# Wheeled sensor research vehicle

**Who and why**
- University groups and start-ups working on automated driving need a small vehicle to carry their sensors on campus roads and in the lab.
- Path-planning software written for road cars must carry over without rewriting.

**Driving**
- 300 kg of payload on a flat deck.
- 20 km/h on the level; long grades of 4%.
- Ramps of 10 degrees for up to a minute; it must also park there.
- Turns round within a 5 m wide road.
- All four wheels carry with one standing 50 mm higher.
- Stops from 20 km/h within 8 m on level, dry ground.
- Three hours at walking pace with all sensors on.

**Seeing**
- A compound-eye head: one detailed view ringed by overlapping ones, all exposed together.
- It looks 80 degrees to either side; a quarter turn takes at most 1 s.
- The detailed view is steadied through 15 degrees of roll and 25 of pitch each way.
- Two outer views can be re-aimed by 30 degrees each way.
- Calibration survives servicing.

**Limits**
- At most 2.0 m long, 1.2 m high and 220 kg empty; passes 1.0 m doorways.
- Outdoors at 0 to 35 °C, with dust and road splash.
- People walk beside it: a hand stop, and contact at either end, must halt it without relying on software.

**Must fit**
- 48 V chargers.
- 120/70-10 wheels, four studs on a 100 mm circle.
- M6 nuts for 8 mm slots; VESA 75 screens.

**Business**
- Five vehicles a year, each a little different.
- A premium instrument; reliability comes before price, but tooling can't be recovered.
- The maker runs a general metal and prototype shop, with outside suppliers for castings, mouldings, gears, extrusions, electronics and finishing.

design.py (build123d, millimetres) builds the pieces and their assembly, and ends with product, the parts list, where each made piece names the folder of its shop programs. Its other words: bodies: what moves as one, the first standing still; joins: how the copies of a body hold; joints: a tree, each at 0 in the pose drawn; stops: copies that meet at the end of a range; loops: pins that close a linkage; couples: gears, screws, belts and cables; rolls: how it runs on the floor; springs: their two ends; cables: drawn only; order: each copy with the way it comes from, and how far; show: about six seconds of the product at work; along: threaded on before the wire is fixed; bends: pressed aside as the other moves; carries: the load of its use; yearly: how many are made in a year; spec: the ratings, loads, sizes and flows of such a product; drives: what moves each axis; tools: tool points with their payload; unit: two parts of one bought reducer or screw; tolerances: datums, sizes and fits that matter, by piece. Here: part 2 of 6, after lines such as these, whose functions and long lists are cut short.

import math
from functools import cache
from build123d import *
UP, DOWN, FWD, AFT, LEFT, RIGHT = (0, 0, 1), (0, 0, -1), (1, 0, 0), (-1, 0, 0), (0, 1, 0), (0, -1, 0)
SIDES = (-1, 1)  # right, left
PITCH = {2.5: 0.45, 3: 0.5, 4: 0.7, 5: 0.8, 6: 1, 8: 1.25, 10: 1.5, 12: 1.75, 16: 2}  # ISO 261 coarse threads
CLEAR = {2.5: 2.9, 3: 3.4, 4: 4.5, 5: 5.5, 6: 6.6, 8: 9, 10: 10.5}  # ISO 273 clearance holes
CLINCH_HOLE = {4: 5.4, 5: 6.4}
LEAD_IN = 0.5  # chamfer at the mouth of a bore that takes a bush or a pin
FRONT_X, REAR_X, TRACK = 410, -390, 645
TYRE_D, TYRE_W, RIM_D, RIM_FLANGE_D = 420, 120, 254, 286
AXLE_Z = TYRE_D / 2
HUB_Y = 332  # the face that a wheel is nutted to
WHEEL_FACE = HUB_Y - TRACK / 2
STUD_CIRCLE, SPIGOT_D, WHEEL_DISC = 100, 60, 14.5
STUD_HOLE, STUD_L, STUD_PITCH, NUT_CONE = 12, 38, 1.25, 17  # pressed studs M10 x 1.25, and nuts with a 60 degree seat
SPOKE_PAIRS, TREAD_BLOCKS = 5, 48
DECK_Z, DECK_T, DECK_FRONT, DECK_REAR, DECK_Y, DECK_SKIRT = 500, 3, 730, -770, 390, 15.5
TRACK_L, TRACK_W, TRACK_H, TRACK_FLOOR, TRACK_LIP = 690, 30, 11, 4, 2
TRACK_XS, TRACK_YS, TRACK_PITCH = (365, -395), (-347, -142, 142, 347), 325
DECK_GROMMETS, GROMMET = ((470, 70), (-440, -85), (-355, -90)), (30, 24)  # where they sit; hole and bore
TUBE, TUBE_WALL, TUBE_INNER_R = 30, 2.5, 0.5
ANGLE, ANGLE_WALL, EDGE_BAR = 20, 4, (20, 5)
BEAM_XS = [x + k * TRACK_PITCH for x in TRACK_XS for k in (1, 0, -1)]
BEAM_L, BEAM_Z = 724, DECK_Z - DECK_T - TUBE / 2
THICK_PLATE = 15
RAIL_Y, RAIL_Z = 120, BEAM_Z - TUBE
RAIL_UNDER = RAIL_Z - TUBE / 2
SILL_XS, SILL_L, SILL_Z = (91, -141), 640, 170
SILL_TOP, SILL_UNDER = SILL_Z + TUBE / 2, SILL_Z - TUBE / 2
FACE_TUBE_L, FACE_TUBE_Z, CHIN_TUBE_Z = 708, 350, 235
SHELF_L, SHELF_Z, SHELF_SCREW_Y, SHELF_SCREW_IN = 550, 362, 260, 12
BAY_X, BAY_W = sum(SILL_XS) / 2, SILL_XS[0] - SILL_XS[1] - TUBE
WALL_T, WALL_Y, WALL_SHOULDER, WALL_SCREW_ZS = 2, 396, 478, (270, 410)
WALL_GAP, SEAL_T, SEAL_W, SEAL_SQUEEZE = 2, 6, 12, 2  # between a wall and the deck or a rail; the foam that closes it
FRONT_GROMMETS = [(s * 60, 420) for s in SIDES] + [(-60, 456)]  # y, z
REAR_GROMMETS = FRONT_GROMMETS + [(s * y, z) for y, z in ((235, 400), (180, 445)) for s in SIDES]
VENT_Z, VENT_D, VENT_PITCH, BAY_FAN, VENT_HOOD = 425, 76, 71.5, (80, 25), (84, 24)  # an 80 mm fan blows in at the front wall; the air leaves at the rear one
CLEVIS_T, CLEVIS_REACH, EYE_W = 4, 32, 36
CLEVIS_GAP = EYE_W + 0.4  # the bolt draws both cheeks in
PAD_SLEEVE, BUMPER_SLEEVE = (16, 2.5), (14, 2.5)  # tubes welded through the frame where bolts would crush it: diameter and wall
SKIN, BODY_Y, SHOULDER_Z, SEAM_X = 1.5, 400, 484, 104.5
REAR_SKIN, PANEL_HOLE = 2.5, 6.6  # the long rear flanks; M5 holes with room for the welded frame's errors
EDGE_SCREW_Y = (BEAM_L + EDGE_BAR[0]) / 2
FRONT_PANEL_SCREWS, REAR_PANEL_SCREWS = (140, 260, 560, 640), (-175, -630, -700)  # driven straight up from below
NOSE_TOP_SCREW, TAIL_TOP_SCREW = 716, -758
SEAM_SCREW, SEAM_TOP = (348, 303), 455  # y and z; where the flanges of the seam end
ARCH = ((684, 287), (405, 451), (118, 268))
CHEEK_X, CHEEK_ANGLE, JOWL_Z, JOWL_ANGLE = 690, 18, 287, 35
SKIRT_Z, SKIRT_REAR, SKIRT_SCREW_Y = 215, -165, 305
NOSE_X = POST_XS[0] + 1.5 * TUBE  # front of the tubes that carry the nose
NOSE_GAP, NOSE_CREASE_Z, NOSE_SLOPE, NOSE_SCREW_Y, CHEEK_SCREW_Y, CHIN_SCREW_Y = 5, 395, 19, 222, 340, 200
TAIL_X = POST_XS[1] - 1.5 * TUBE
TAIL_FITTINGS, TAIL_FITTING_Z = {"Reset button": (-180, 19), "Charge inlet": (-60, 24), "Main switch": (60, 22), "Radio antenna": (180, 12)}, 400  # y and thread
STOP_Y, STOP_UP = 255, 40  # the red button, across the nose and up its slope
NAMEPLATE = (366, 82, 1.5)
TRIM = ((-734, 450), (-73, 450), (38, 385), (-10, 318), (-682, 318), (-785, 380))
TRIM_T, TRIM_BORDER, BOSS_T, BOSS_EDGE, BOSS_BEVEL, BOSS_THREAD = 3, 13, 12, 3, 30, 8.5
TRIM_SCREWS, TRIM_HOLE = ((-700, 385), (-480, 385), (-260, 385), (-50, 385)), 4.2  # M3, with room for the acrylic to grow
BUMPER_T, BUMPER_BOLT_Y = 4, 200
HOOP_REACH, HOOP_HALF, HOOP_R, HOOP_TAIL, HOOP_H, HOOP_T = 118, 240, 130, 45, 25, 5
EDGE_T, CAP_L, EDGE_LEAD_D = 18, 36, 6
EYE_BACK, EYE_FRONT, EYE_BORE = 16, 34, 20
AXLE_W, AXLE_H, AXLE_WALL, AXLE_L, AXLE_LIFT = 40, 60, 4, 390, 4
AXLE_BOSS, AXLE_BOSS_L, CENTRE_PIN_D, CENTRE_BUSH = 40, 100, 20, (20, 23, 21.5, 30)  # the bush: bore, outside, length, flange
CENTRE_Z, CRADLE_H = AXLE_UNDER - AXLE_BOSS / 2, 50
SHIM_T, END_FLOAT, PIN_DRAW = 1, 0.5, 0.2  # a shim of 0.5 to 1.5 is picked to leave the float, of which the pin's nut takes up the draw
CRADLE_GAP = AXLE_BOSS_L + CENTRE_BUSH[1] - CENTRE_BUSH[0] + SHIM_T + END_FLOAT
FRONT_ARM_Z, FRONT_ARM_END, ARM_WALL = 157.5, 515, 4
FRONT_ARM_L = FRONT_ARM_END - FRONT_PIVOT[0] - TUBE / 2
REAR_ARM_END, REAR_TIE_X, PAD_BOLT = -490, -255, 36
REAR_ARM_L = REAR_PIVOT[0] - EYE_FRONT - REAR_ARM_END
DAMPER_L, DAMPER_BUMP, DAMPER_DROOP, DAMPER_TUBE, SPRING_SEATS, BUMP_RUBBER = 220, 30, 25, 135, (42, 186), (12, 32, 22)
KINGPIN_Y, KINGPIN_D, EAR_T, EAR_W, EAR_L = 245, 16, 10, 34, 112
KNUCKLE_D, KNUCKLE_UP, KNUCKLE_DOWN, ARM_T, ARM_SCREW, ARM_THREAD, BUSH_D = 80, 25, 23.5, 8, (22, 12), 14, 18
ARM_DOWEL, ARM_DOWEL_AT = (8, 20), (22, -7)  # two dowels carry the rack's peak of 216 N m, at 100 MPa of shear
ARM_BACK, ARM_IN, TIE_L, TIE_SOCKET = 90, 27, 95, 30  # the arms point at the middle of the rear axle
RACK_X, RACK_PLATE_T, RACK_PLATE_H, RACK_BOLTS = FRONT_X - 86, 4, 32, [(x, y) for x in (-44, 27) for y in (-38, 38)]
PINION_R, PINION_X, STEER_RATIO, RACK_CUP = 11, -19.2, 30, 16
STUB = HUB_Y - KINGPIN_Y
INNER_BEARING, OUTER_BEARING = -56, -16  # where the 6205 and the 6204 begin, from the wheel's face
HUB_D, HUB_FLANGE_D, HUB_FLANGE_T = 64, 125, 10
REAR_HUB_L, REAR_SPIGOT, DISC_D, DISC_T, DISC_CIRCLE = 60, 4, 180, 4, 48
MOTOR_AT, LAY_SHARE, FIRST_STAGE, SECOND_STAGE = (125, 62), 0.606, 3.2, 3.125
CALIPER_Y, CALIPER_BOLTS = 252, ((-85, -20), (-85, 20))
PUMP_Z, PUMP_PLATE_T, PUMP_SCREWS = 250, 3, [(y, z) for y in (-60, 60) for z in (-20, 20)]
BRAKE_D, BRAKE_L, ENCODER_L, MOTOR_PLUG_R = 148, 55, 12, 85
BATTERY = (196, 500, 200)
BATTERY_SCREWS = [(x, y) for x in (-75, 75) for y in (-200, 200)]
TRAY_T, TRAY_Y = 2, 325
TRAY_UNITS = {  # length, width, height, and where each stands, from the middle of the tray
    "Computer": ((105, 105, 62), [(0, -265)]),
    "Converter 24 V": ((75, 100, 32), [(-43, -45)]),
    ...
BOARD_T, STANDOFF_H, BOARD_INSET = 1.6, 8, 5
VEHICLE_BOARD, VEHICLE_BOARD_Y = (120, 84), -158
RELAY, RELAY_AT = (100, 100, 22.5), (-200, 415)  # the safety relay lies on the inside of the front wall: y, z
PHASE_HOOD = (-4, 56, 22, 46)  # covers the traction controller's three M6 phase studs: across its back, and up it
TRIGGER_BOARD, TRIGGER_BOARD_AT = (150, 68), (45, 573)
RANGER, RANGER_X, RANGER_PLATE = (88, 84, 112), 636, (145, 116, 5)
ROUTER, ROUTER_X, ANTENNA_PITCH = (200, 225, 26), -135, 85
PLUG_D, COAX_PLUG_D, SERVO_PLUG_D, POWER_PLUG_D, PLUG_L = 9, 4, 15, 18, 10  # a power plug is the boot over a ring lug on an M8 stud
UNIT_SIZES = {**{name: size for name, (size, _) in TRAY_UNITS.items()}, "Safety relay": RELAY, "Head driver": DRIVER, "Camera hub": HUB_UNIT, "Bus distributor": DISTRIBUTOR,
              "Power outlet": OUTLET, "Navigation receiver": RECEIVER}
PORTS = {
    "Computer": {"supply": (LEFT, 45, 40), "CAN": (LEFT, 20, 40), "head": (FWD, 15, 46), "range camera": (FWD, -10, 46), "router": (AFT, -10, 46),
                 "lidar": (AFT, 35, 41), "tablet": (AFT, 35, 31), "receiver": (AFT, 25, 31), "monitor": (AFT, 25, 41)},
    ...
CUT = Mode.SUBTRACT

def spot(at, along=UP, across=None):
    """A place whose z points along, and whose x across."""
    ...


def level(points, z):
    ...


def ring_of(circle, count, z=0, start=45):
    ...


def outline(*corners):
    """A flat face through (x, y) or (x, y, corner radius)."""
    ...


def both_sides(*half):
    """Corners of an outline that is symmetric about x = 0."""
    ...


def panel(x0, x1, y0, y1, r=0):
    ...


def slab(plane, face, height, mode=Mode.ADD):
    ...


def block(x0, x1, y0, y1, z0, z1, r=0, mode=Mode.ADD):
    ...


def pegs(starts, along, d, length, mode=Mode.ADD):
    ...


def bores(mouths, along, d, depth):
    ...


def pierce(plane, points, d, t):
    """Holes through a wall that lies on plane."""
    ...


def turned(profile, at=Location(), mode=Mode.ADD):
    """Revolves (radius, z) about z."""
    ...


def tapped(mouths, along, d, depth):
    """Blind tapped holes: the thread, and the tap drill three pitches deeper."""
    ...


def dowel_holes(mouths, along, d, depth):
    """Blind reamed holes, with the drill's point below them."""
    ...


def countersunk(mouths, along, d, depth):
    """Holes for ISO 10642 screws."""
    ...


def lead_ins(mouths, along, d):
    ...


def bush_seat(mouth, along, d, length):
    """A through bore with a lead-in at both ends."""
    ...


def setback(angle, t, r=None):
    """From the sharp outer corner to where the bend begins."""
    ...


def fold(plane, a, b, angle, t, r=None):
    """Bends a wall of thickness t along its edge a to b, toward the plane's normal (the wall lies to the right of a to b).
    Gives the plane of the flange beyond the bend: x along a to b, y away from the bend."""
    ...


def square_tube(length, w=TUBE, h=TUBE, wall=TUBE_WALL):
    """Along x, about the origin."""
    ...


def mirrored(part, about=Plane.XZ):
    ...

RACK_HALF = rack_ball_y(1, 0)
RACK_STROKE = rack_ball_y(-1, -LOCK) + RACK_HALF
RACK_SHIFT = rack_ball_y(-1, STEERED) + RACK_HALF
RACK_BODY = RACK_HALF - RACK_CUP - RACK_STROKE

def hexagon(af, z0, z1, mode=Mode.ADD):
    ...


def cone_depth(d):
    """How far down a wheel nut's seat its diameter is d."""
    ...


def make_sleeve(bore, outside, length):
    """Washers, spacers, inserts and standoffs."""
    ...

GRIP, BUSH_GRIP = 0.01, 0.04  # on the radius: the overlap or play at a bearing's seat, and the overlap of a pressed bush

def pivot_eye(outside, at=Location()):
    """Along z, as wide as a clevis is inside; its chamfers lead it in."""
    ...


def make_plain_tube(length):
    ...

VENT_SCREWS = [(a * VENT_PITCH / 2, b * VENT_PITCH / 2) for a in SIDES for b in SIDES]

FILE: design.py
def well_wall(grommets):
    """Closes the middle bay toward a pair of wheels: x across, y up. The sill closes the notches for the pivots from behind."""
    corner, bar, top = WALL_Y - (SKIRT_Z + 1 - SILL_UNDER), BEAM_L / 2 - WALL_GAP, DECK_Z - DECK_T - WALL_GAP
    rail, clevis = TUBE / 2 + WALL_GAP, CLEVIS_GAP / 2 + CLEVIS_T + WALL_GAP
    slab(Plane.XY, outline(*both_sides((corner, SILL_UNDER), (WALL_Y, SKIRT_Z + 1), (WALL_Y, WALL_SHOULDER, 3), (bar, WALL_SHOULDER, 2), (bar, top, 3))), WALL_T)
    for s in SIDES:
        block(s * RAIL_Y - rail, s * RAIL_Y + rail, RAIL_UNDER - WALL_GAP, top + 9, 0, WALL_T, 3, CUT)
        block(s * RAIL_Y - clevis, s * RAIL_Y + clevis, SILL_UNDER - 9, SILL_TOP + WALL_GAP, 0, WALL_T, 3, CUT)
        pierce(Plane.XY, [(s * RAIL_Y, z) for z in WALL_SCREW_ZS], PANEL_HOLE, WALL_T)
    pierce(Plane.XY, grommets, GROMMET[0], WALL_T)
    pierce(Plane.XY, [(0, VENT_Z)], VENT_D, WALL_T)
    pierce(Plane.XY, [(y, VENT_Z + z) for y, z in VENT_SCREWS], CLEAR[4], WALL_T)


@cache
def make_front_wall():
    with BuildPart() as wall:
        well_wall(FRONT_GROMMETS)
        pierce(Plane.XY, [(RELAY_AT[0] + y, RELAY_AT[1] + z) for z, y in unit_feet(RELAY)], CLEAR[4], WALL_T)
        pierce(Plane.XY, [(s * SEAM_SCREW[0], SEAM_SCREW[1]) for s in SIDES], CLEAR[5], WALL_T)
    return wall.part


@cache
def make_rear_wall():
    with BuildPart() as wall:
        well_wall([(-y, z) for y, z in REAR_GROMMETS])
    return wall.part


@cache
def make_wall_seal():
    """Closed-cell foam along the top of a wall; it presses on the deck and round both rails."""
    top, foot, flange = DECK_Z - DECK_T + SEAL_SQUEEZE, WALL_SHOULDER - 3, SHOULDER_Z - REAR_SKIN
    inner, outer, low = RAIL_Y - TUBE / 2 - SEAL_W, RAIL_Y + TUBE / 2 + SEAL_W, RAIL_UNDER - SEAL_W
    rail = TUBE / 2 - SEAL_SQUEEZE
    with BuildPart() as seal:
        slab(Plane.XY, outline(*both_sides((inner, foot), (inner, low, 6), (outer, low, 6), (outer, flange - SEAL_W), (WALL_Y, flange - SEAL_W), (WALL_Y, flange, 3),
                                           (BEAM_L / 2, flange), (BEAM_L / 2, top))), SEAL_T)
        for s in SIDES:
            block(s * RAIL_Y - rail, s * RAIL_Y + rail, RAIL_UNDER + SEAL_SQUEEZE, RAIL_Z + rail, 0, SEAL_T, 3, CUT)
            block(s * RAIL_Y - 0.25, s * RAIL_Y + 0.25, low, RAIL_Z, 0, SEAL_T, mode=CUT)  # the slit by which it goes over the rail
    return seal.part


@cache
def make_fan_frame():
    side, depth = BAY_FAN
    with BuildPart() as frame:
        block(-side / 2, side / 2, -side / 2, side / 2, 0, depth, 3.5)
        bores([(0, 0, 0)], UP, VENT_D, depth)
        pegs([(0, 0, depth - 3)], UP, 35, 3)
        with Locations((0, 0, depth - 1.5)), PolarLocations(VENT_D / 4, 4):
            Box(VENT_D / 2 + 1, 4, 3)
        pierce(Plane.XY, VENT_SCREWS, 4.3, depth)
    return frame.part


@cache
def make_fan_rotor():
    depth = BAY_FAN[1] - 3
    with BuildPart() as rotor:
        turned([(0, 1), (17.5, 1, 1.5), (17.5, depth - 0.5), (4, depth - 0.5), (4, depth), (0, depth)])
        with Locations((0, 0, depth / 2)), PolarLocations(25, 7), Locations(Rot(40, 0, 0)):
            Box(22, 17, 1.2)
    return rotor.part


@cache
def make_vent_hood():
    """Stands on the wall at z = 0, y up; the air passes the slots in its underside and a filter mat, which isn't drawn"""
    half, depth = VENT_HOOD[0] / 2, VENT_HOOD[1]
    with BuildPart() as hood:
        block(-half, half, -half, half, 0, depth, 3)
        block(2 - half, half - 2, 2 - half, half - 2, 9, depth - 2, 1, CUT)
        bores([(0, 0, 0)], UP, VENT_D, 9)
        with Locations((0, -half, (depth + 7) / 2)), GridLocations(19, 0, 4, 1):
            Box(17, 6, depth - 11, mode=CUT)
        pierce(Plane.XY, VENT_SCREWS, 4, 9)
    return hood.part


# ---------------------------------------------------------------- swing arms and dampers


@cache
def make_arm_eye():
    """The pivot runs along y through the origin."""
    with BuildPart() as eye:
        block(-EYE_BACK, EYE_FRONT, -TUBE / 2, TUBE / 2, -TUBE / 2, TUBE / 2)
        bush_seat((0, -TUBE / 2, 0), LEFT, EYE_BORE, TUBE)
    return eye.part


@cache
def make_front_arm():
    with BuildPart() as arm:
        square_tube(FRONT_ARM_L, wall=ARM_WALL)
    return arm.part


@cache
def make_cradle_plate():
    """Joins the front arms and carries one end of the centre pin, which passes through the origin: x across, y up."""
    end, middle, half = RAIL_Y - TUBE / 2, FRONT_ARM_Z - CENTRE_Z, TUBE / 2 - 1
    with BuildPart() as plate:
        slab(Plane.XY, outline(*both_sides((25, -CRADLE_H / 2, 40), (end, middle - half), (end, middle + half), (25, CRADLE_H / 2, 40))), THICK_PLATE)
        bush_seat((0, 0, 0), UP, CENTRE_PIN_D, THICK_PLATE)
    return plate.part


@cache
def make_rear_arm():
    axle = REAR_X - REAR_ARM_END - REAR_ARM_L / 2
    with BuildPart() as arm:
        square_tube(REAR_ARM_L, wall=ARM_WALL)
        bores([(axle + s * PAD_BOLT, 0, TUBE / 2) for s in SIDES], DOWN, PAD_SLEEVE[0], TUBE)
    return arm.part


def make_rear_tie():
    return make_plain_tube(2 * RAIL_Y - TUBE)


@cache
def make_axle_beam():
    with BuildPart() as beam:
        square_tube(AXLE_L, AXLE_W, AXLE_H, AXLE_WALL)
    return beam.part


@cache
def make_axle_boss():
    with BuildPart() as boss:
        Box(AXLE_BOSS_L, AXLE_BOSS, AXLE_BOSS)
        bush_seat((-AXLE_BOSS_L / 2, 0, 0), FWD, CENTRE_BUSH[1], AXLE_BOSS_L)
    return boss.part


@cache
def make_kingpin_ear():
    with BuildPart() as ear:
        with BuildSketch():
            Circle(EAR_W / 2)
            Rectangle(EAR_L - EAR_W / 2, EAR_W, align=(Align.MAX, Align.CENTER))
            Circle(KINGPIN_D / 2, mode=CUT)
        extrude(amount=EAR_T)
        lead_ins([(0, 0, EAR_T)], DOWN, KINGPIN_D)
    return ear.part


@cache
def make_rack_plate():
    """A channel welded to the back of the axle beam; the rack stands on z = 0."""
    top, back, front, half = Plane(origin=(0, 0, 0), x_dir=FWD, z_dir=DOWN), -62, FRONT_X - AXLE_W / 2 - RACK_X, 52
    with BuildPart() as plate:
        slab(top, panel(back, front, -half, half), RACK_PLATE_T)
        for a, b in (((back, half), (front, half)), ((front, -half), (back, -half))):
            slab(fold(top, a, b, 90, RACK_PLATE_T), panel(0, front - back, 0, RACK_PLATE_H - setback(90, RACK_PLATE_T)), RACK_PLATE_T)
        pierce(top, RACK_BOLTS, CLEAR[8], RACK_PLATE_T)
    return plate.part


@cache
def make_damper_body():
    """From its lower eye along z; the bolts run along y."""
    seat = SPRING_SEATS[0]
    with BuildPart() as body:
        pivot_eye(26, spot((0, -EYE_W / 2, 0), LEFT))
        turned([(0, 8), (9, 8), (9, 24), (16, 30), (16, seat - 6), (28, seat - 6), (28, seat), (16, seat), (16, DAMPER_TUBE), (0, DAMPER_TUBE)])
        turned([(0, 80 - DAMPER_BUMP), (13.1, 80 - DAMPER_BUMP), (13.1, 90 + DAMPER_DROOP), (6.05, 90 + DAMPER_DROOP), (6.05, DAMPER_TUBE), (0, DAMPER_TUBE)], mode=CUT)
        bores([(0, -CLEVIS_GAP / 2, 0)], LEFT, 10.1, CLEVIS_GAP)
    return body.part


@cache
def make_damper_rod():
    seat = SPRING_SEATS[1]
    with BuildPart() as rod:
        pivot_eye(26, spot((0, -EYE_W / 2, DAMPER_L), LEFT))
        turned([(0, 80), (13, 80), (13, 90), (6, 90), (6, seat - 8), (18, seat - 8), (18, seat), (28, seat), (28, seat + 5), (9, seat + 10), (9, DAMPER_L - 8), (0, DAMPER_L - 8)])
        bores([(0, -CLEVIS_GAP / 2, DAMPER_L)], LEFT, 10.1, CLEVIS_GAP)
    return rod.part


def make_damper_spring():  # the room that its coils take
    return make_sleeve(39, 53, SPRING_SEATS[1] - SPRING_SEATS[0])


# ---------------------------------------------------------------- steering

KNUCKLE_BACK, KNUCKLE_FRONT = -18, 22
STUB_PROFILE = [  # radius and z from the kingpin: shoulder, 6205 and 6204 seats in g6, M16
    (15.5, KNUCKLE_FRONT), (15.5, STUB + INNER_BEARING), (12.5 - GRIP, STUB + INNER_BEARING), (12.5 - GRIP, STUB + INNER_BEARING + 14), (12, STUB + INNER_BEARING + 14.5),
    (10 - GRIP, STUB + INNER_BEARING + 14.5), (10 - GRIP, STUB - 3), (9.5, STUB - 2.5), (8, STUB - 2.5), (8, STUB + 23.5), (6.5, STUB + 25)]
STUB_RELIEF = (6.5, STUB - 2.5, 3.15)  # radius, from, width


def relief(radius, start, width, outside):
    turned([(radius, start), (outside, start), (outside, start + width), (radius, start + width)], mode=CUT)


@cache
def make_knuckle():
    """The stub axle runs along z, the kingpin along y."""
    with BuildPart() as knuckle:
        turned([(0, KNUCKLE_BACK), (KNUCKLE_D / 2, KNUCKLE_BACK), (KNUCKLE_D / 2, KNUCKLE_FRONT), *STUB_PROFILE, (0, STUB_PROFILE[-1][1])])
        relief(*STUB_RELIEF, 9)
        block(-KNUCKLE_D, KNUCKLE_D, -KNUCKLE_DOWN, KNUCKLE_UP, KNUCKLE_BACK, 2 * STUB, mode=Mode.INTERSECT)
        bush_seat((0, KNUCKLE_UP, 0), RIGHT, BUSH_D, KNUCKLE_UP + KNUCKLE_DOWN)
        dowel_holes([(s * ARM_DOWEL_AT[0], KNUCKLE_UP, ARM_DOWEL_AT[1]) for s in SIDES], RIGHT, ARM_DOWEL[0], ARM_DOWEL[1] - ARM_T + 1)
        tapped([(s * ARM_SCREW[0], KNUCKLE_UP, ARM_SCREW[1]) for s in SIDES], RIGHT, 6, ARM_THREAD)
    return knuckle.part


@cache
def make_steering_arm():
    """The kingpin at the origin, y outward; turned over for the other side."""
    x, y = ARM_SCREW
    with BuildPart() as arm:
        slab(Plane.XY, outline((x + 10, y + 9, 6), (-x - 12, y + 9, 8), (-ARM_BACK - 17, -ARM_IN + 7, 10), (-ARM_BACK - 9, -ARM_IN - 16, 10), (-x, -18), (x + 10, -18, 8)), ARM_T)
        bush_seat((0, 0, 0), UP, BUSH_D, ARM_T)
        pierce(Plane.XY, [(s * ARM_DOWEL_AT[0], ARM_DOWEL_AT[1]) for s in SIDES], ARM_DOWEL[0], ARM_T)
        pierce(Plane.XY, [(s * x, y) for s in SIDES], CLEAR[6], ARM_T)
        pierce(Plane.XY, [(-ARM_BACK, -ARM_IN)], 10, ARM_T)
    return arm.part


# Shoulder pins: journal, its length, thread, head and spanner flats. The nut tightens a heavy washer on the journal's end.
KINGPIN = (KINGPIN_D, AXLE_H + 2 * EAR_T - PIN_DRAW, 10, 25, 21)
CENTRE_PIN = (CENTRE_PIN_D, CRADLE_GAP + 2 * THICK_PLATE - PIN_DRAW, 12, 30, 24)
PIN_HEAD_H, HEAVY_WASHER = 6, {10: (10.5, 25, 4), 12: (13, 30, 6)}  # DIN 7349


def pin_profile(d, length, m):
    """The head lies under z = 0; a ground journal, then the thread."""
    journal, end = d / 2 - 0.015, length + HEAVY_WASHER[m][2] + 1.5 * m
    return [(journal, 0), (journal, length - LEAD_IN), (journal - LEAD_IN, length), (m / 2, length), (m / 2, end - 1), (m / 2 - 1, end)]


def pin_reliefs(d, length, m):
    return (d / 2 - 0.5, 0, 2.65), (round(m / 2 - 0.75 * PITCH[m], 1), length, 2.65)


def shoulder_pin(d, length, m, head, flats):
    profile = pin_profile(d, length, m)
    turned([(0, -PIN_HEAD_H), (head / 2, -PIN_HEAD_H), (head / 2, 0), *profile, (0, profile[-1][1])])
    for groove in pin_reliefs(d, length, m):
        relief(*groove, d / 2 + 1)
    block(-head, head, -flats / 2, flats / 2, -PIN_HEAD_H, 2 * length, mode=Mode.INTERSECT)


@cache
def make_kingpin():
    with BuildPart() as pin:
        shoulder_pin(*KINGPIN)
    return pin.part


@cache
def make_centre_pin():
    with BuildPart() as pin:
        shoulder_pin(*CENTRE_PIN)
    return pin.part


TIE_AF, TIE_HEX = 14, 10
TIE_PROFILES = ([(5, 0), (5, -13), (4, -14)], [(5, TIE_HEX), (5, 37), (4, 38)])  # M10 at both ends of the hexagon
TIE_RELIEFS = ((3.8, -2.5, 2.5), (3.8, TIE_HEX, 2.5))


@cache
def make_tie_rod():
    with BuildPart() as rod:
        hexagon(TIE_AF, 0, TIE_HEX)
        for profile in TIE_PROFILES:
            turned([(0, profile[0][1]), *profile, (0, profile[-1][1])])
        for groove in TIE_RELIEFS:
            relief(*groove, 6)
    return rod.part


SERVO_PLUG = (PINION_X - 22 - PLUG_L, 0, 141)


@cache
def make_rack_housing():
    """The rack runs along y through the origin; reducer and servo stand over the pinion."""
    axis = Location((PINION_X, 0, 0))
    with BuildPart() as housing:
        pegs([(0, -RACK_BODY, 0)], LEFT, 34, 2 * RACK_BODY)
        block(-40, 17, -26, 26, -16, 22, 6)
        block(-54, 37, -48, 48, -22, -16, 6)
        turned([(0, 22), (31, 22), (31, 62), (29, 62), (29, 132), (22, 132), (22, 150, 3), (0, 150)], axis)
        turned([(0, -20), (5.05, -20), (5.05, -12), (12, -12), (12, 12), (6.05, 12), (6.05, 28), (27, 28), (27, 58), (4.05, 58), (4.05, 66), (26, 66),
                (26, 126), (4.05, 126), (4.05, 140), (0, 140)], axis, CUT)
        bores([(0, -RACK_BODY, 0)], LEFT, 20.1, 2 * RACK_BODY)
        pegs([SERVO_PLUG], FWD, SERVO_PLUG_D, PLUG_L + 3)
        bores([(x, y, -22) for x, y in RACK_BOLTS], UP, CLEAR[8], 6)
    return housing.part


@cache
def make_rack_bar():
    with BuildPart() as bar:
        pegs([(0, -RACK_HALF, 0)], LEFT, 20, 2 * RACK_HALF)
        block(-11, -8, -RACK_STROKE - 12, RACK_STROKE + 12, -10, 10, mode=CUT)  # the teeth
        for s in SIDES:
            pegs([(0, s * (RACK_HALF - RACK_CUP), 0)], (0, s, 0), 28, RACK_CUP + 4)
            with Locations((0, s * RACK_HALF, 0)):
                Sphere(9.05, mode=CUT)
    return bar.part


@cache
def make_rack_joint():
    """Ball and tapped socket at an end of the rack."""
    with BuildPart() as joint:
        Sphere(9)
        turned([(0, 0), (4.5, 0), (4.5, 11), (8, 14), (8, TIE_SOCKET), (5, TIE_SOCKET), (5, 15), (0, 15)])
    return joint.part


@cache
def make_rack_pinion():
    """With the planet carrier of the reducer on its upper end."""
    with BuildPart() as pinion:
        turned([(0, -19.9), (5, -19.9), (5, -11.9), (PINION_R, -11.9), (PINION_R, 11.9), (6, 11.9), (6, 28.1), (26, 28.1), (26, 54), (4.3, 54), (4.3, 42), (0, 42)])
    return pinion.part


@cache
def make_steering_rotor():
    with BuildPart() as rotor:
        turned([(0, 43), (4, 43), (4, 66.1), (6, 66.1), (6, 74), (14, 74), (14, 118), (6, 118), (6, 125.9), (4, 125.9), (4, 139), (0, 139)])
    return rotor.part


@cache
def make_steering_stator():
    with BuildPart() as stator:
        turned([(14.6, 74), (16, 69), (24, 69), (26, 74), (26, 118), (24, 123), (16, 123), (14.6, 118)])
    return stator.part


def bellows(side):
    """From the housing's end, along z, to the cup on the rack."""
    length = RACK_HALF + side * RACK_SHIFT - RACK_BODY
    zs = [-2 + (length - 4) * k / 10 for k in range(11)]
    crest = [(21 if k % 2 else 18.5, z) for k, z in enumerate(zs)]
    turned([(17, -10), (18.5, -10), *crest, (15.5, length - 4), (15.5, length + 2), (14, length + 2), (14, length - 5.5), *[(r - 1.3, z - 0.5) for r, z in reversed(crest[1:])], (17, -2)])


@cache
def make_right_bellows():
    with BuildPart() as boot:
        bellows(-1)
    return boot.part


@cache
def make_left_bellows():
    with BuildPart() as boot:
        bellows(1)
    return boot.part


# ---------------------------------------------------------------- hubs, brakes and wheels; z runs outward from the wheel's face

FRONT_HUB_ENDS = (-64, 8)
FRONT_HUB_BORE = [  # both seats are N7, and each outer ring is pressed home against a shoulder
    (26.5, -64), (26 - GRIP, -63.5), (26 - GRIP, INNER_BEARING + 15), (24, INNER_BEARING + 15), (24, -19), (23.5 - GRIP, -18), (23.5 - GRIP, OUTER_BEARING + 14),
    (20.5, OUTER_BEARING + 14), (20.5, 8)]
CIRCLIP_GROOVE = (27.5, INNER_BEARING - 2.15, 2.15)


def hub_outside(back, front):
    r, flange, spigot = HUB_D / 2, HUB_FLANGE_D / 2, SPIGOT_D / 2 - 0.05
    return [(r - 0.5, back), (r, back + 0.5), (r, -HUB_FLANGE_T), (flange, -HUB_FLANGE_T), (flange, 0), (spigot, 0), (spigot, front - 1), (spigot - 1, front)]


@cache
def make_front_hub():
    r, z, width = CIRCLIP_GROOVE
    with BuildPart() as hub:
        turned([*hub_outside(*FRONT_HUB_ENDS), *reversed(FRONT_HUB_BORE)])
        bores([(0, 0, z)], UP, 2 * r, width)
        bores(ring_of(STUD_CIRCLE, 4), DOWN, STUD_HOLE, HUB_FLANGE_T)
    return hub.part


HUB_SPACER = (20.2, 28, OUTER_BEARING - INNER_BEARING - 15)
SPACER_COLLAR = (47, 4, 3)  # keeps the spacer in the middle of the hub until the stub axle is in: diameter, from, width


@cache
def make_hub_spacer():
    (bore, outside, length), (collar, start, width) = HUB_SPACER, SPACER_COLLAR
    with BuildPart() as spacer:
        pegs([(0, 0, 0)], UP, outside, length)
        pegs([(0, 0, start)], UP, collar, width)
        bores([(0, 0, 0)], UP, bore, length)
    return spacer.part


REAR_HUB_BORE = [(13, -REAR_HUB_L), (12.5, 0.5 - REAR_HUB_L), (12.5, REAR_SPIGOT)]
KEYWAY = (8, 15.8)  # DIN 6885 for a shaft of 25: width, and depth from the axis


@cache
def make_rear_hub():
    with BuildPart() as hub:
        turned([*hub_outside(-REAR_HUB_L, REAR_SPIGOT), *reversed(REAR_HUB_BORE)])
        block(0, KEYWAY[1], -KEYWAY[0] / 2, KEYWAY[0] / 2, -REAR_HUB_L, REAR_SPIGOT, mode=CUT)
        bores(ring_of(STUD_CIRCLE, 4), DOWN, STUD_HOLE, HUB_FLANGE_T)
        tapped(ring_of(DISC_CIRCLE, 4, -REAR_HUB_L), UP, 6, 14)
    return hub.part


@cache
def make_brake_disc():
    with BuildPart() as disc:
        with BuildSketch():
            Circle(DISC_D / 2)
            Circle(16, mode=CUT)
            with PolarLocations(DISC_CIRCLE / 2, 4, 45):
                Circle(CLEAR[6] / 2, mode=CUT)
            with PolarLocations(47, 8):
                Circle(11, mode=CUT)
            with PolarLocations(76, 16):
                Circle(3, mode=CUT)
        extrude(amount=DISC_T)
    return disc.part


@cache
def make_caliper():
    """Behind the axle, which runs along z; it bolts on at z = 0."""
    slot = HUB_Y - REAR_HUB_L - DISC_T - CALIPER_Y
    with BuildPart() as caliper:
        block(-106, -62, -32, 32, 0, 38, 10)
        pegs([(CALIPER_BOLTS[0][0], -38, 6)], LEFT, 10, 8)
        pegs([(CALIPER_BOLTS[0][0], 38, 6)], RIGHT, 10, 8)  # two like ports: the lower takes the hose's banjo, the upper the bleed screw
        bores([(0, 0, slot - 0.4)], UP, DISC_D + 4, DISC_T + 0.8)
        bores([(x, y, 0) for x, y in CALIPER_BOLTS], UP, 8, 14)
    return caliper.part


@cache
def make_tyre():
    """z = 0 is the wheel's middle plane."""
    r, bead, half = TYRE_D / 2, RIM_D / 2, TYRE_W / 2
    outer = [(bead, 32), (bead, 40), (RIM_FLANGE_D / 2 + 0.5, 40), (RIM_FLANGE_D / 2 + 3, 50, 4), (172, half + 2, 45), (r - 5, half - 5, 18), (r, 14)]
    inner = [(r - 11, 0), (r - 15, half - 15), (172, half - 9), (150, 34)]
    with BuildPart() as tyre:
        turned([*outer, *[(c[0], -c[1], *c[2:]) for c in reversed(outer)], *[(a, -z) for a, z in reversed(inner[1:])], *inner])
        for z in (-30, -10, 10, 30):
            turned([(r - 7, z - 2), (r + 1, z - 2.5), (r + 1, z + 2.5), (r - 7, z + 2)], mode=CUT)
        with PolarLocations(r, TREAD_BLOCKS):
            with Locations(Location((0, 0, 20), (30, 0, 0)), Location((0, 0, -20), (-30, 0, 0)), (-4, 0, 46), (-4, 0, -46)):
                Box(9, 2.5, 24, mode=CUT)
    return tyre.part


def rim_barrel():
    bead, flange = RIM_D / 2, RIM_FLANGE_D / 2
    half = [(bead, 40), (flange, 40), (flange, 47, 2), (bead + 2, 47), (bead - 6, 38)]
    turned([*half, *[(c[0], -c[1], *c[2:]) for c in reversed(half)]])


def rim_mount():
    bores([(0, 0, WHEEL_FACE)], UP, SPIGOT_D + 0.2, 32)
    for at in ring_of(STUD_CIRCLE, 4, WHEEL_FACE + WHEEL_DISC):
        turned([(0, 0), (NUT_CONE / 2, 0), (5.5, -cone_depth(11)), (5.5, -WHEEL_DISC), (0, -WHEEL_DISC)], Pos(at), CUT)


@cache
def make_front_rim():
    top = WHEEL_FACE + WHEEL_DISC
    spoke = outline((58, top - 10), (66, top + 8), (RIM_D / 2 - 3, 44), (RIM_D / 2 - 3, 28))
    with BuildPart() as rim:
        rim_barrel()
        turned([(0, WHEEL_FACE), (66, WHEEL_FACE), (66, top), (35, top), (35, 48, 4), (0, 50)])
        for k in range(SPOKE_PAIRS):
            for s in SIDES:
                lay = Rot(0, 0, 360 * k / SPOKE_PAIRS + 8 + s * 9) * Pos(0, 4.5, 0)
                slab(Plane(lay * Location(Plane.XZ)), spoke, 9)
        bores(ring_of(STUD_CIRCLE, 4, top), UP, 27, 30)
        rim_mount()
    return rim.part


@cache
def make_rear_rim():
    top = WHEEL_FACE + WHEEL_DISC
    with BuildPart() as rim:
        rim_barrel()
        turned([(0, WHEEL_FACE), (68, WHEEL_FACE), (88, 32), (106, 30), (123, 18), (123, 24), (108, 35, 10), (84, 38, 10), (66, top), (35, top), (35, 46, 4), (0, 47)])
        rim_mount()
    return rim.part


# ---------------------------------------------------------------- transaxle; its half-shafts run along z, x is forward, y down

MOTOR = (MOTOR_AT[0], -MOTOR_AT[1], 0)
LAYSHAFT = (MOTOR[0] * LAY_SHARE, MOTOR[1] * LAY_SHARE, 0)
AXLE_TUBE_END, MOTOR_END = 258, 175


def gear_room(big, small, half, mode):
    slope = math.asin((big - small) / math.hypot(*MOTOR_AT))
    turns = [math.atan2(MOTOR[1], MOTOR[0]) + s * (math.pi / 2 - slope) for s in SIDES]
    a, b = [(big * math.cos(t), big * math.sin(t)) for t in turns]
    c, d = [(MOTOR[0] + small * math.cos(t), MOTOR[1] + small * math.sin(t)) for t in turns]
    rim = Wire([Edge.make_line(a, c), Edge.make_tangent_arc(c, Vector(c) - Vector(a), d), Edge.make_line(d, b), Edge.make_tangent_arc(b, Vector(b) - Vector(d), a)])
    slab(Plane.XY.offset(-half), Face(rim), 2 * half, mode)


@cache
def make_axle_case():
    pad = AXLE_Z - SILL_TOP
    with BuildPart() as case:
        gear_room(80, 58, 38, Mode.ADD)
        for s in SIDES:
            turned([(0, s * 38), (36, s * 38), (36, s * 56), (22, s * 66), (22, s * 232), (31, s * 236), (31, s * AXLE_TUBE_END), (0, s * AXLE_TUBE_END)])
            block(-PAD_BOLT - 12, PAD_BOLT + 12, pad - 6, pad, s * RAIL_Y - 15, s * RAIL_Y + 15)
            block(-16, 16, 0, pad, s * RAIL_Y - 15, s * RAIL_Y + 15)
            bores([(k * PAD_BOLT, pad, s * RAIL_Y) for k in SIDES], RIGHT, CLEAR[10], 6)
            slab(Plane.XY.offset(s * (CALIPER_Y - 4) - 4), outline((0, 26), (-98, 32, 8), (-98, -32, 8), (0, -26)), 8)
            bores([(x, y, s * CALIPER_Y) for x, y in CALIPER_BOLTS], (0, 0, -s), CLEAR[8], 8)
        gear_room(74, 52, 31, CUT)
        for s in SIDES:
            turned([(0, 0), (20.05, 0), (20.05, s * 50), (18, s * 50), (18, s * (AXLE_TUBE_END - 16)), (27.5, s * (AXLE_TUBE_END - 16)),
                    (27.5, s * AXLE_TUBE_END), (0, s * AXLE_TUBE_END)], mode=CUT)
        bores([(*LAYSHAFT[:2], -36)], UP, 17.1, 72)
        bores([(*MOTOR[:2], 0)], UP, 28, 38)
    return case.part


@cache
def make_differential():
    with BuildPart() as cage:
        turned([(12.6, -49.9), (20, -49.9), (20, -30.9), (38, -30.9), (38, -26), (64, -26), (64, -4), (38, -4), (38, 30.9), (20, 30.9), (20, 49.9), (12.6, 49.9),
                (12.6, 22.1), (26, 22.1), (26, -22.1), (12.6, -22.1)])
    return cage.part


@cache
def make_layshaft():
    with BuildPart() as shaft:
        turned([(0, -35.9), (8.5, -35.9), (8.5, -30.9), (20.3, -30.9), (20.3, 0), (12, 0), (12, 6), (41.8, 6), (41.8, 24), (12, 24), (12, 30.9), (8.5, 30.9), (8.5, 35.9), (0, 35.9)])
    return shaft.part


@cache
def make_half_shaft():
    """From its side gear to the M16 end."""
    seat, end = HUB_Y - REAR_HUB_L, HUB_Y + REAR_SPIGOT
    with BuildPart() as shaft:
        turned([(0, 8), (18, 8), (25, 22), (12.5, 22), (12.5, 230), (15, 234), (15, seat), (12.5, seat), (12.5, end - 0.5), (8, end - 0.5), (8, end + 24), (7, end + 25), (0, end + 25)])
        slab(Plane(origin=(8.5, 0, seat + 30), x_dir=UP, z_dir=FWD), panel(-20, 20, -4, 4, 3.99), 5, CUT)
    return shaft.part


@cache
def make_motor_housing():
    with BuildPart() as housing:
        turned([(10.05, 38), (58, 38), (58, MOTOR_END), (10.05, MOTOR_END), (10.05, MOTOR_END - 10), (52, MOTOR_END - 10), (52, 48), (10.05, 48)])
        with PolarLocations(58, 24):
            with Locations((0, 0, (38 + MOTOR_END) / 2)):
                Box(5, 6, MOTOR_END - 62, mode=CUT)  # cooling grooves
        block(-30, 30, -MOTOR_PLUG_R - 12, -54, MOTOR_END - 50, MOTOR_END - 15, 4)  # box over three M6 phase studs
        pegs([(0, -MOTOR_PLUG_R, MOTOR_END - 15)], UP, 20, PLUG_L)
    return housing.part


@cache
def make_motor_stator():
    with BuildPart() as stator:
        turned([(30.6, 68), (34, 54), (48, 54), (52, 68), (52, 145), (48, 159), (34, 159), (30.6, 145)])
    return stator.part


@cache
def make_motor_rotor():
    with BuildPart() as rotor:
        turned([(0, 4), (13, 4), (13, 26), (10, 26), (10, 48.1), (14, 48.1), (14, 68), (30, 68), (30, 145), (14, 145), (14, MOTOR_END - 10.1), (10, MOTOR_END - 10.1),
                (10, MOTOR_END + 0.2), (38, MOTOR_END + 0.2), (38, MOTOR_END + 7), (7, MOTOR_END + 7), (7, MOTOR_END + 40), (0, MOTOR_END + 40)])
    return rotor.part


@cache
def make_holding_brake():
    """Coil body and armature over the rotor's disc, with the encoder on its back."""
    z, r, back = MOTOR_END, BRAKE_D / 2, MOTOR_END + BRAKE_L
    with BuildPart() as brake:
        turned([(41, z), (r, z), (r, back, 2), (26, back), (26, back + ENCODER_L, 3), (0, back + ENCODER_L), (0, z + 42), (9, z + 42), (9, z + 7.2), (41, z + 7.2)])
        pegs([(0, r - 2, z + 30)], LEFT, 10, 45)  # hand release, reached from below
    return brake.part


@cache
def make_brake_pump():
    """Servo, master cylinder and reservoir; it bolts on at z = 0, y is up."""
    with BuildPart() as pump:
        block(-75, 75, -30, 30, 0, 56, 6)
        pegs([(-75, 0, 30)], AFT, 48, 25)
        pegs([(75, 0, 30)], FWD, 28, 25)
        pegs([(45, 30, 30)], LEFT, 40, 42)
        pegs([(x, 30, 30) for x in (-46, -30)], LEFT, PLUG_D, PLUG_L)
        pegs([(s * 40, 0, 56) for s in SIDES], UP, 11, PLUG_L)
        bores([(y, z, 0) for y, z in PUMP_SCREWS], UP, 6, 12)
    return pump.part


# ---------------------------------------------------------------- battery and electrics


@cache
def make_battery():
    length, width, height = BATTERY
    with BuildPart() as battery:
        slab(Plane.XZ.offset(-width / 2), panel(-length / 2, length / 2, 0, height, 4), width)
        pegs([(x, width / 2, height - 40) for x in (-30, 30)], LEFT, 16, 14)
        block(-60, 60, width / 2 - 10, width / 2 + 34, height / 2 - 18, height / 2 - 4, 8)
        block(-52, 52, width / 2, width / 2 + 26, 0, height / 2, mode=CUT)  # handle
        bores(level(BATTERY_SCREWS, 0), UP, 6, 12)
    return battery.part


def unit_feet(size):
    """The two tapped holes under an electronic unit."""
    return [(s * (size[0] / 2 - 12), s * (size[1] / 2 - 12)) for s in SIDES]


def board_holes(size):
    return [(a * (size[0] / 2 - BOARD_INSET), b * (size[1] / 2 - BOARD_INSET)) for a in SIDES for b in SIDES]


def unit_case(size, r=4, fins=0):
    length, width, height = size
    block(-length / 2, length / 2, -width / 2, width / 2, 0, height, r)
    bores([(x, y, 0) for x, y in unit_feet(size)], UP, 4, 10)
    if fins:
        with Locations((0, 0, height)), GridLocations(length / (fins + 1), 0, fins, 1):
            Box(length / (fins + 1) / 2, width, 16, mode=CUT)

def port(name, use):
    """The end of a plug on an electronic unit; z points away from the unit."""
    (length, width, height), (way, u, v, *_) = UNIT_SIZES[name], PORTS[name][use]
    foot = (u, v, height) if way == UP else (way[0] * length / 2, u, v) if way[0] else (u, way[1] * width / 2, v)
    return spot(Vector(foot) + Vector(way) * PLUG_L, way)


def plugs(name):
    for use, (_, _, _, *large) in PORTS[name].items():
        r = (large or [PLUG_D])[0] / 2
        turned([(0, 0), (r - 1, 0), (r, -3), (r, -PLUG_L - 8), (0, -PLUG_L - 8)], port(name, use))


@cache
def make_finned_unit(name):
    with BuildPart() as unit:
        unit_case(UNIT_SIZES[name], fins=UNIT_SIZES[name][0] // 12)
        plugs(name)
    return unit.part


@cache
def make_traction_controller():
    back = -UNIT_SIZES["Traction controller"][0] / 2
    with BuildPart() as unit:
        add(make_finned_unit("Traction controller"))
        block(back - PLUG_L + 1, back + 3, *PHASE_HOOD, 2)
    return unit.part


@cache
def make_plain_unit(name):
    with BuildPart() as unit:
        unit_case(UNIT_SIZES[name])
        chamfer(unit.faces().sort_by(Axis.Z)[-1].edges(), 1.5)
        plugs(name)
    return unit.part


@cache
def make_contactor():
    length, width, height = size = TRAY_UNITS["Contactor"][0]
    with BuildPart() as contactor:
        block(-length / 2, length / 2, -width / 2, width / 2, 0, 12, 6)
        pegs([(0, 0, 12)], UP, width - 2, height - 22)
        pegs([(0, s * 13, height - 10) for s in SIDES], UP, 8, 10)
        bores([(x, y, 0) for x, y in unit_feet(size)], UP, 4, 10)
    return contactor.part


TRAY_SCREWS = [(x + u, y + v) for size, places in TRAY_UNITS.values() for x, y in places for u, v in unit_feet(size)]
TRAY_FIXINGS = [(a * (BAY_W / 2 - SHELF_SCREW_IN), b * SHELF_SCREW_Y) for a in SIDES for b in SIDES]
TRAY_STANDOFFS = [(x, VEHICLE_BOARD_Y + y) for x, y in board_holes(VEHICLE_BOARD)]


@cache
def make_tray():
    half = BAY_W / 2 - ANGLE_WALL - 1
    with BuildPart() as tray:
        block(-half, half, -TRAY_Y, TRAY_Y, 0, TRAY_T)
        for s in SIDES:
            lip = fold(Plane.XY, (-s * half, s * TRAY_Y), (s * half, s * TRAY_Y), 90, TRAY_T)
            slab(lip, outline((0, 0), (2 * half, 0), (2 * half, 12, 4), (0, 12, 4)), TRAY_T)
        pierce(Plane.XY, TRAY_SCREWS, CLEAR[4], TRAY_T)
        pierce(Plane.XY, TRAY_FIXINGS, CLEAR[4], TRAY_T)
        pierce(Plane.XY, TRAY_STANDOFFS, 4.2, TRAY_T)
    return tray.part


def bare_board(size):
    block(-size[0] / 2, size[0] / 2, -size[1] / 2, size[1] / 2, 0, BOARD_T)
    pierce(Plane.XY, board_holes(size), 3.2, BOARD_T)


@cache
def make_vehicle_board():
    with BuildPart() as board:
        bare_board(VEHICLE_BOARD)
    return board.part


@cache
def make_trigger_board():
    with BuildPart() as board:
        bare_board(TRIGGER_BOARD)
    return board.part


# ---------------------------------------------------------------- body

FLANK = Plane.XZ.offset(-BODY_Y)  # outside of the left flank: x forward, y up, z inward
BEND = setback(90, SKIN)
FLANK_TOP = SHOULDER_Z - BEND


def shoulder(x0, x1, screws, t=SKIN):
    """The flange that slides in under the deck and the edge bar."""
    bend = setback(90, t)
    flange = fold(FLANK, (x0, SHOULDER_Z - bend), (x1, SHOULDER_Z - bend), 90, t)
    reach = BODY_Y - bend - EDGE_SCREW_Y
    slab(flange, panel(0, x1 - x0, 0, reach + 9), t)
    pierce(flange, [(x - x0, reach) for x in screws], PANEL_HOLE, t)


def end_flange(x, a, b, screw, hole, t=SKIN):
    """An upright flange from height a to b, with a hole at the screw's y and z."""
    flange = fold(FLANK, (x, a), (x, b), 90, t)
    reach = BODY_Y - setback(90, t) - screw[0]
    slab(flange, outline((0, 0), (abs(b - a), 0), (abs(b - a), reach + 12, 5), (0, reach + 12, 5)), t)
    pierce(flange, [(abs(screw[1] - a), reach)], hole, t)


@cache
def make_left_front_panel():
    seam, leg = SEAM_X + BEND, SKIRT_Z + 5
    turn = math.radians(CHEEK_ANGLE)
    corner = CHEEK_X + setback(CHEEK_ANGLE, SKIN)
    length = (NOSE_X + SKIN - corner) / math.cos(turn) - setback(CHEEK_ANGLE, SKIN) - setback(90 - CHEEK_ANGLE, SKIN)
    drop, crease = FLANK_TOP - JOWL_Z, FLANK_TOP - FACE_TUBE_Z - 13
    rim = Wire.make_polygon([ARCH[2], (seam + 5, leg), (seam, leg), (seam, FLANK_TOP), (CHEEK_X, FLANK_TOP), (CHEEK_X, JOWL_Z), ARCH[0]], close=False)
    with BuildPart() as side:
        slab(FLANK, Face(Wire([*rim.edges(), Edge.make_three_point_arc(*ARCH)])), SKIN)
        shoulder(seam + 3, CHEEK_X - 3, FRONT_PANEL_SCREWS)
        end_flange(seam, leg + 8, SEAM_TOP, SEAM_SCREW, PANEL_HOLE)
        cheek = fold(FLANK, (CHEEK_X, FLANK_TOP), (CHEEK_X, JOWL_Z), CHEEK_ANGLE, SKIN)  # x down, y forward
        slab(cheek, outline((0, 0), (drop, 0), (drop, length), (crease - 3, length), (70, length - 7, 150), (-BEND, 50, 4), (-BEND, 6)), SKIN)
        tab = fold(cheek, (crease, length), (drop - 8, length), 90 - CHEEK_ANGLE, SKIN)
        hole = tab.to_local_coords(Vector(NOSE_X, CHEEK_SCREW_Y, FACE_TUBE_Z))
        slab(tab, outline((0, 0), (drop - 8 - crease, 0), (drop - 8 - crease, hole.Y + 12, 5), (0, hole.Y + 12, 5)), SKIN)
        pierce(tab, [(hole.X, hole.Y)], PANEL_HOLE, SKIN)
        jowl = fold(cheek, (drop, length), (drop, 4), JOWL_ANGLE, SKIN)
        slab(jowl, outline((0, 0), (length - 4, 0), (length - 4, 7), (-20, 110), (-25, 110)), SKIN)
    return side.part


@cache
def make_right_front_panel():
    return mirrored(make_left_front_panel())


@cache
def make_left_rear_panel():
    t = REAR_SKIN
    bend, back = setback(90, t), setback(45, t)
    seam, knee, top, tail = SEAM_X - bend, SKIRT_Z + back, SHOULDER_Z - bend, TAIL_X - SKIN - t + bend
    fall = SKIRT_Z - SILL_UNDER + t
    with BuildPart() as side:
        slab(FLANK, outline((seam, knee), (seam, top), (tail + 17, top), (tail, 440, 20), (tail, 330, 15), (-790, 292, 40), (-620, 252, 300),
                            (-215, 260, 110), (SKIRT_REAR - 4, knee)), t)
        shoulder(TAIL_TOP_SCREW + 16, seam - 3, REAR_PANEL_SCREWS, t)
        end_flange(seam, SEAM_TOP, SKIRT_Z + 13, SEAM_SCREW, CLINCH_HOLE[5], t)
        end_flange(tail, FACE_TUBE_Z - 12, FACE_TUBE_Z + 80, (CHEEK_SCREW_Y, FACE_TUBE_Z), PANEL_HOLE, t)  # screwed to the frame over the tail cover
        width, slant = seam - SKIRT_REAR, fall * math.sqrt(2) - 2 * back
        skirt = fold(FLANK, (seam, knee), (SKIRT_REAR, knee), 45, t)
        slab(skirt, panel(0, width, 0, slant), t)
        sole = fold(skirt, (0, slant), (width, slant), 45, t)
        reach = BODY_Y - fall - back - SKIRT_SCREW_Y
        slab(sole, panel(0, width, 0, reach + 14), t)
        pierce(sole, [(seam - x, reach) for x in SILL_XS], PANEL_HOLE, t)
        pierce(FLANK, TRIM_SCREWS, TRIM_HOLE, t)
    return side.part


@cache
def make_right_rear_panel():
    return mirrored(make_left_rear_panel())


@cache
def make_side_trim():
    with BuildPart() as trim:
        slab(Plane.XY, outline(*[(*c, 6) for c in TRIM]), TRIM_T)
        pierce(Plane.XY, TRIM_SCREWS, TRIM_HOLE, TRIM_T)
    return trim.part


@cache
def make_right_boss():
    """The raised, bevelled field on a rear panel: x forward, y up."""
    foot = offset(outline(*TRIM), -TRIM_BORDER, kind=Kind.INTERSECTION).face()
    with BuildPart() as boss:
        slab(Plane.XY, foot, BOSS_T)
        top = boss.faces().sort_by(Axis.Z)[-1]
        chamfer(top.edges(), (BOSS_T - BOSS_EDGE) / math.tan(math.radians(BOSS_BEVEL)), BOSS_T - BOSS_EDGE, reference=top)
        tapped([(x, y, 0) for x, y in TRIM_SCREWS], UP, 3, BOSS_THREAD)
    return boss.part


@cache
def make_left_boss():
    return mirrored(make_right_boss(), Plane.YZ)


NOSE_FACE = Plane(origin=(NOSE_X + NOSE_GAP + SKIN, 0, 0), x_dir=RIGHT, z_dir=AFT)  # x across, y up, z inward
NOSE_TURN = math.radians(NOSE_SLOPE)
SLOPE_L = (SHOULDER_Z - NOSE_CREASE_Z) / math.cos(NOSE_TURN)
SLOPE = Plane(origin=(NOSE_FACE.origin.X, 0, NOSE_CREASE_Z), x_dir=LEFT, z_dir=(math.cos(NOSE_TURN), 0, math.sin(NOSE_TURN)))  # outside of the slope


@cache
def make_nose_cover():
    low, high = setback(NOSE_SLOPE, SKIN), setback(90 - NOSE_SLOPE, SKIN)
    crease, length = NOSE_CREASE_Z - low, SLOPE_L - low - high
    wide, wider, widest = 359, 368, 382  # it follows the cheeks
    with BuildPart() as nose:
        slab(NOSE_FACE, outline(*both_sides((278, 214, 20), (wide, 292, 30), (wide, crease))), SKIN)
        pierce(NOSE_FACE, [(s * NOSE_SCREW_Y, FACE_TUBE_Z) for s in SIDES], CLEAR[5], SKIN)
        slope = fold(NOSE_FACE, (-wide, crease), (wide, crease), NOSE_SLOPE, SKIN).shift_origin(SLOPE.from_local_coords((0, low, 0)))
        slab(slope, outline(*both_sides((wide, 0), (wider, length))), SKIN)
        pierce(slope, [(-STOP_Y, STOP_UP - low)], 22.3, SKIN)
        for s in SIDES:  # facets that close the corners ahead of the cheeks
            ends = [(s * (wide + (wider - wide) * y / length), y) for y in (4, length - 4)][::-s]
            span = math.dist(*ends)
            slab(fold(slope, *ends, 91 - CHEEK_ANGLE, SKIN), outline(*[(x if s > 0 else span - x, y) for x, y in ((0, 0), (span, 0), (span, 6), (0.6 * span, 11), (-10, 29))]), SKIN)
        top = fold(slope, (-wider, length), (wider, length), 90 - NOSE_SLOPE, SKIN)
        reach = top.origin.X - NOSE_TOP_SCREW
        slab(top, outline(*[(x + wider, *rest) for x, *rest in both_sides((wider, 0), (widest, reach - 8), (widest, reach + 9, 4))]), SKIN)
        pierce(top, [(wider + s * EDGE_SCREW_Y, reach) for s in SIDES], PANEL_HOLE, SKIN)
    return nose.part


@cache
def make_chin():
    """The white border under the nose cover, with its lip turned forward."""
    face, foot, half = Plane.YZ.offset(NOSE_X), 201, 296
    with BuildPart() as chin:
        slab(face, outline(*both_sides((half, foot), (half + 58, JOWL_Z - 6))), SKIN)
        lip = fold(face, (half, foot), (-half, foot), 90, SKIN)
        slab(lip, outline((0, 0), (2 * half, 0), (2 * half - 3, 10, 3), (3, 10, 3)), SKIN)
        pierce(face, [(s * CHIN_SCREW_Y, CHIN_TUBE_Z) for s in SIDES], CLEAR[5], SKIN)
    return chin.part


@cache
def make_nameplate():
    width, height, t = NAMEPLATE
    with BuildPart() as plate:
        block(-width / 2, width / 2, -height / 2, height / 2, 0, t, 2)
    return plate.part


@cache
def make_tail_cover():
    face, half, lean = Plane.YZ.offset(TAIL_X - SKIN), BODY_Y - setback(90, REAR_SKIN), 25
    low, high = setback(lean, SKIN), setback(90 - lean, SKIN)
    knee, crease = 325, 440
    length = (SHOULDER_Z - crease) / math.cos(math.radians(lean)) - low - high
    with BuildPart() as tail:
        slab(face, panel(-half, half, knee, crease - low), SKIN)
        pierce(face, [(s * y, FACE_TUBE_Z) for s in SIDES for y in (NOSE_SCREW_Y, CHEEK_SCREW_Y)], PANEL_HOLE, SKIN)
        for y, d in TAIL_FITTINGS.values():
            pierce(face, [(y, TAIL_FITTING_Z)], d + 0.3, SKIN)
        slab(fold(face, (half, knee), (-half, knee), 40, SKIN), panel(0, 2 * half, 0, 38), SKIN)
        slope = fold(face, (-half, crease - low), (half, crease - low), lean, SKIN)
        slab(slope, panel(0, 2 * half, 0, length), SKIN)
        top = fold(slope, (0, length), (2 * half, length), 90 - lean, SKIN)
        reach = TAIL_TOP_SCREW - top.origin.X
        slab(top, panel(0, 2 * half, 0, reach + 12), SKIN)
        pierce(top, [(half + s * EDGE_SCREW_Y, reach) for s in SIDES], PANEL_HOLE, SKIN)
    return tail.part


TRACK_SCREWS = [(x, y) for x in BEAM_XS for y in TRACK_YS]
RANGER_SCREWS = [(RANGER_X + x, y) for x, y in unit_feet(RANGER)]
ROUTER_SCREWS = [(ROUTER_X + s * 35, s * 70) for s in SIDES]


@cache
def make_deck():
    """z = 0 is its top."""
    r = 4
    back = setback(90, DECK_T, r)
    x0, x1, half = DECK_REAR + back, DECK_FRONT - back, DECK_Y - back
    top = Plane(origin=(0, 0, 0), x_dir=FWD, z_dir=DOWN)  # its y is -y
    with BuildPart() as deck:
        slab(top, panel(x0, x1, -half, half), DECK_T)
        for a, b in (((x0 + 1, half), (x1 - 1, half)), ((x1, half - 1), (x1, 1 - half)), ((x1 - 1, -half), (x0 + 1, -half)), ((x0, 1 - half), (x0, half - 1))):
            slab(fold(top, a, b, 90, DECK_T, r), panel(0, math.dist(a, b), 0, DECK_SKIRT - back), DECK_T)
        for points, d in ((TRACK_SCREWS, PANEL_HOLE), (RANGER_SCREWS + ROUTER_SCREWS, CLEAR[4]), (DECK_GROMMETS, GROMMET[0]), ([(RANGER_X, 0), (ROUTER_X, 0)], 14)):
            bores([(x, y, 0) for x, y in points], DOWN, d, DECK_T)
    return deck.part


TRACK_SECTION = both_sides((TRACK_W / 2, 0), (TRACK_W / 2, TRACK_H - 1), (TRACK_W / 2 - 1, TRACK_H), (4.1, TRACK_H), (4.1, TRACK_H - TRACK_LIP),
                           (8.3, TRACK_H - TRACK_LIP), (8.3, TRACK_FLOOR))  # 8 mm slot for M6 T-nuts
TRACK_ACCESS = 12


@cache
def make_slotted_rail():
    with BuildPart() as rail:
        slab(Plane.YZ.offset(-TRACK_L / 2), outline(*TRACK_SECTION), TRACK_L)
        bores([(k * TRACK_PITCH, 0, TRACK_H) for k in (-1, 0, 1)], DOWN, TRACK_ACCESS, TRACK_LIP)
        countersunk([(k * TRACK_PITCH, 0, TRACK_FLOOR) for k in (-1, 0, 1)], DOWN, 5, TRACK_FLOOR)
    return rail.part


# ---------------------------------------------------------------- bumpers; x runs outward from the foot tube, z = 0 is its underside

HOOP_END = HOOP_REACH - HOOP_R - HOOP_TAIL
EDGE_LEAD = (HOOP_REACH + HOOP_T / 2, 0, -BUMPER_T - HOOP_H / 2)
CAP_SCREW = (HOOP_END + CAP_L / 2, HOOP_HALF + HOOP_R - 16)


def bumper_shape(out, start):
    """What lies within out of the hoop's middle line."""
    r, y, x = HOOP_R + out, HOOP_HALF + HOOP_R + out, HOOP_REACH + out
    return outline((start, -y), (x, -y, r), (x, y, r), (start, y))
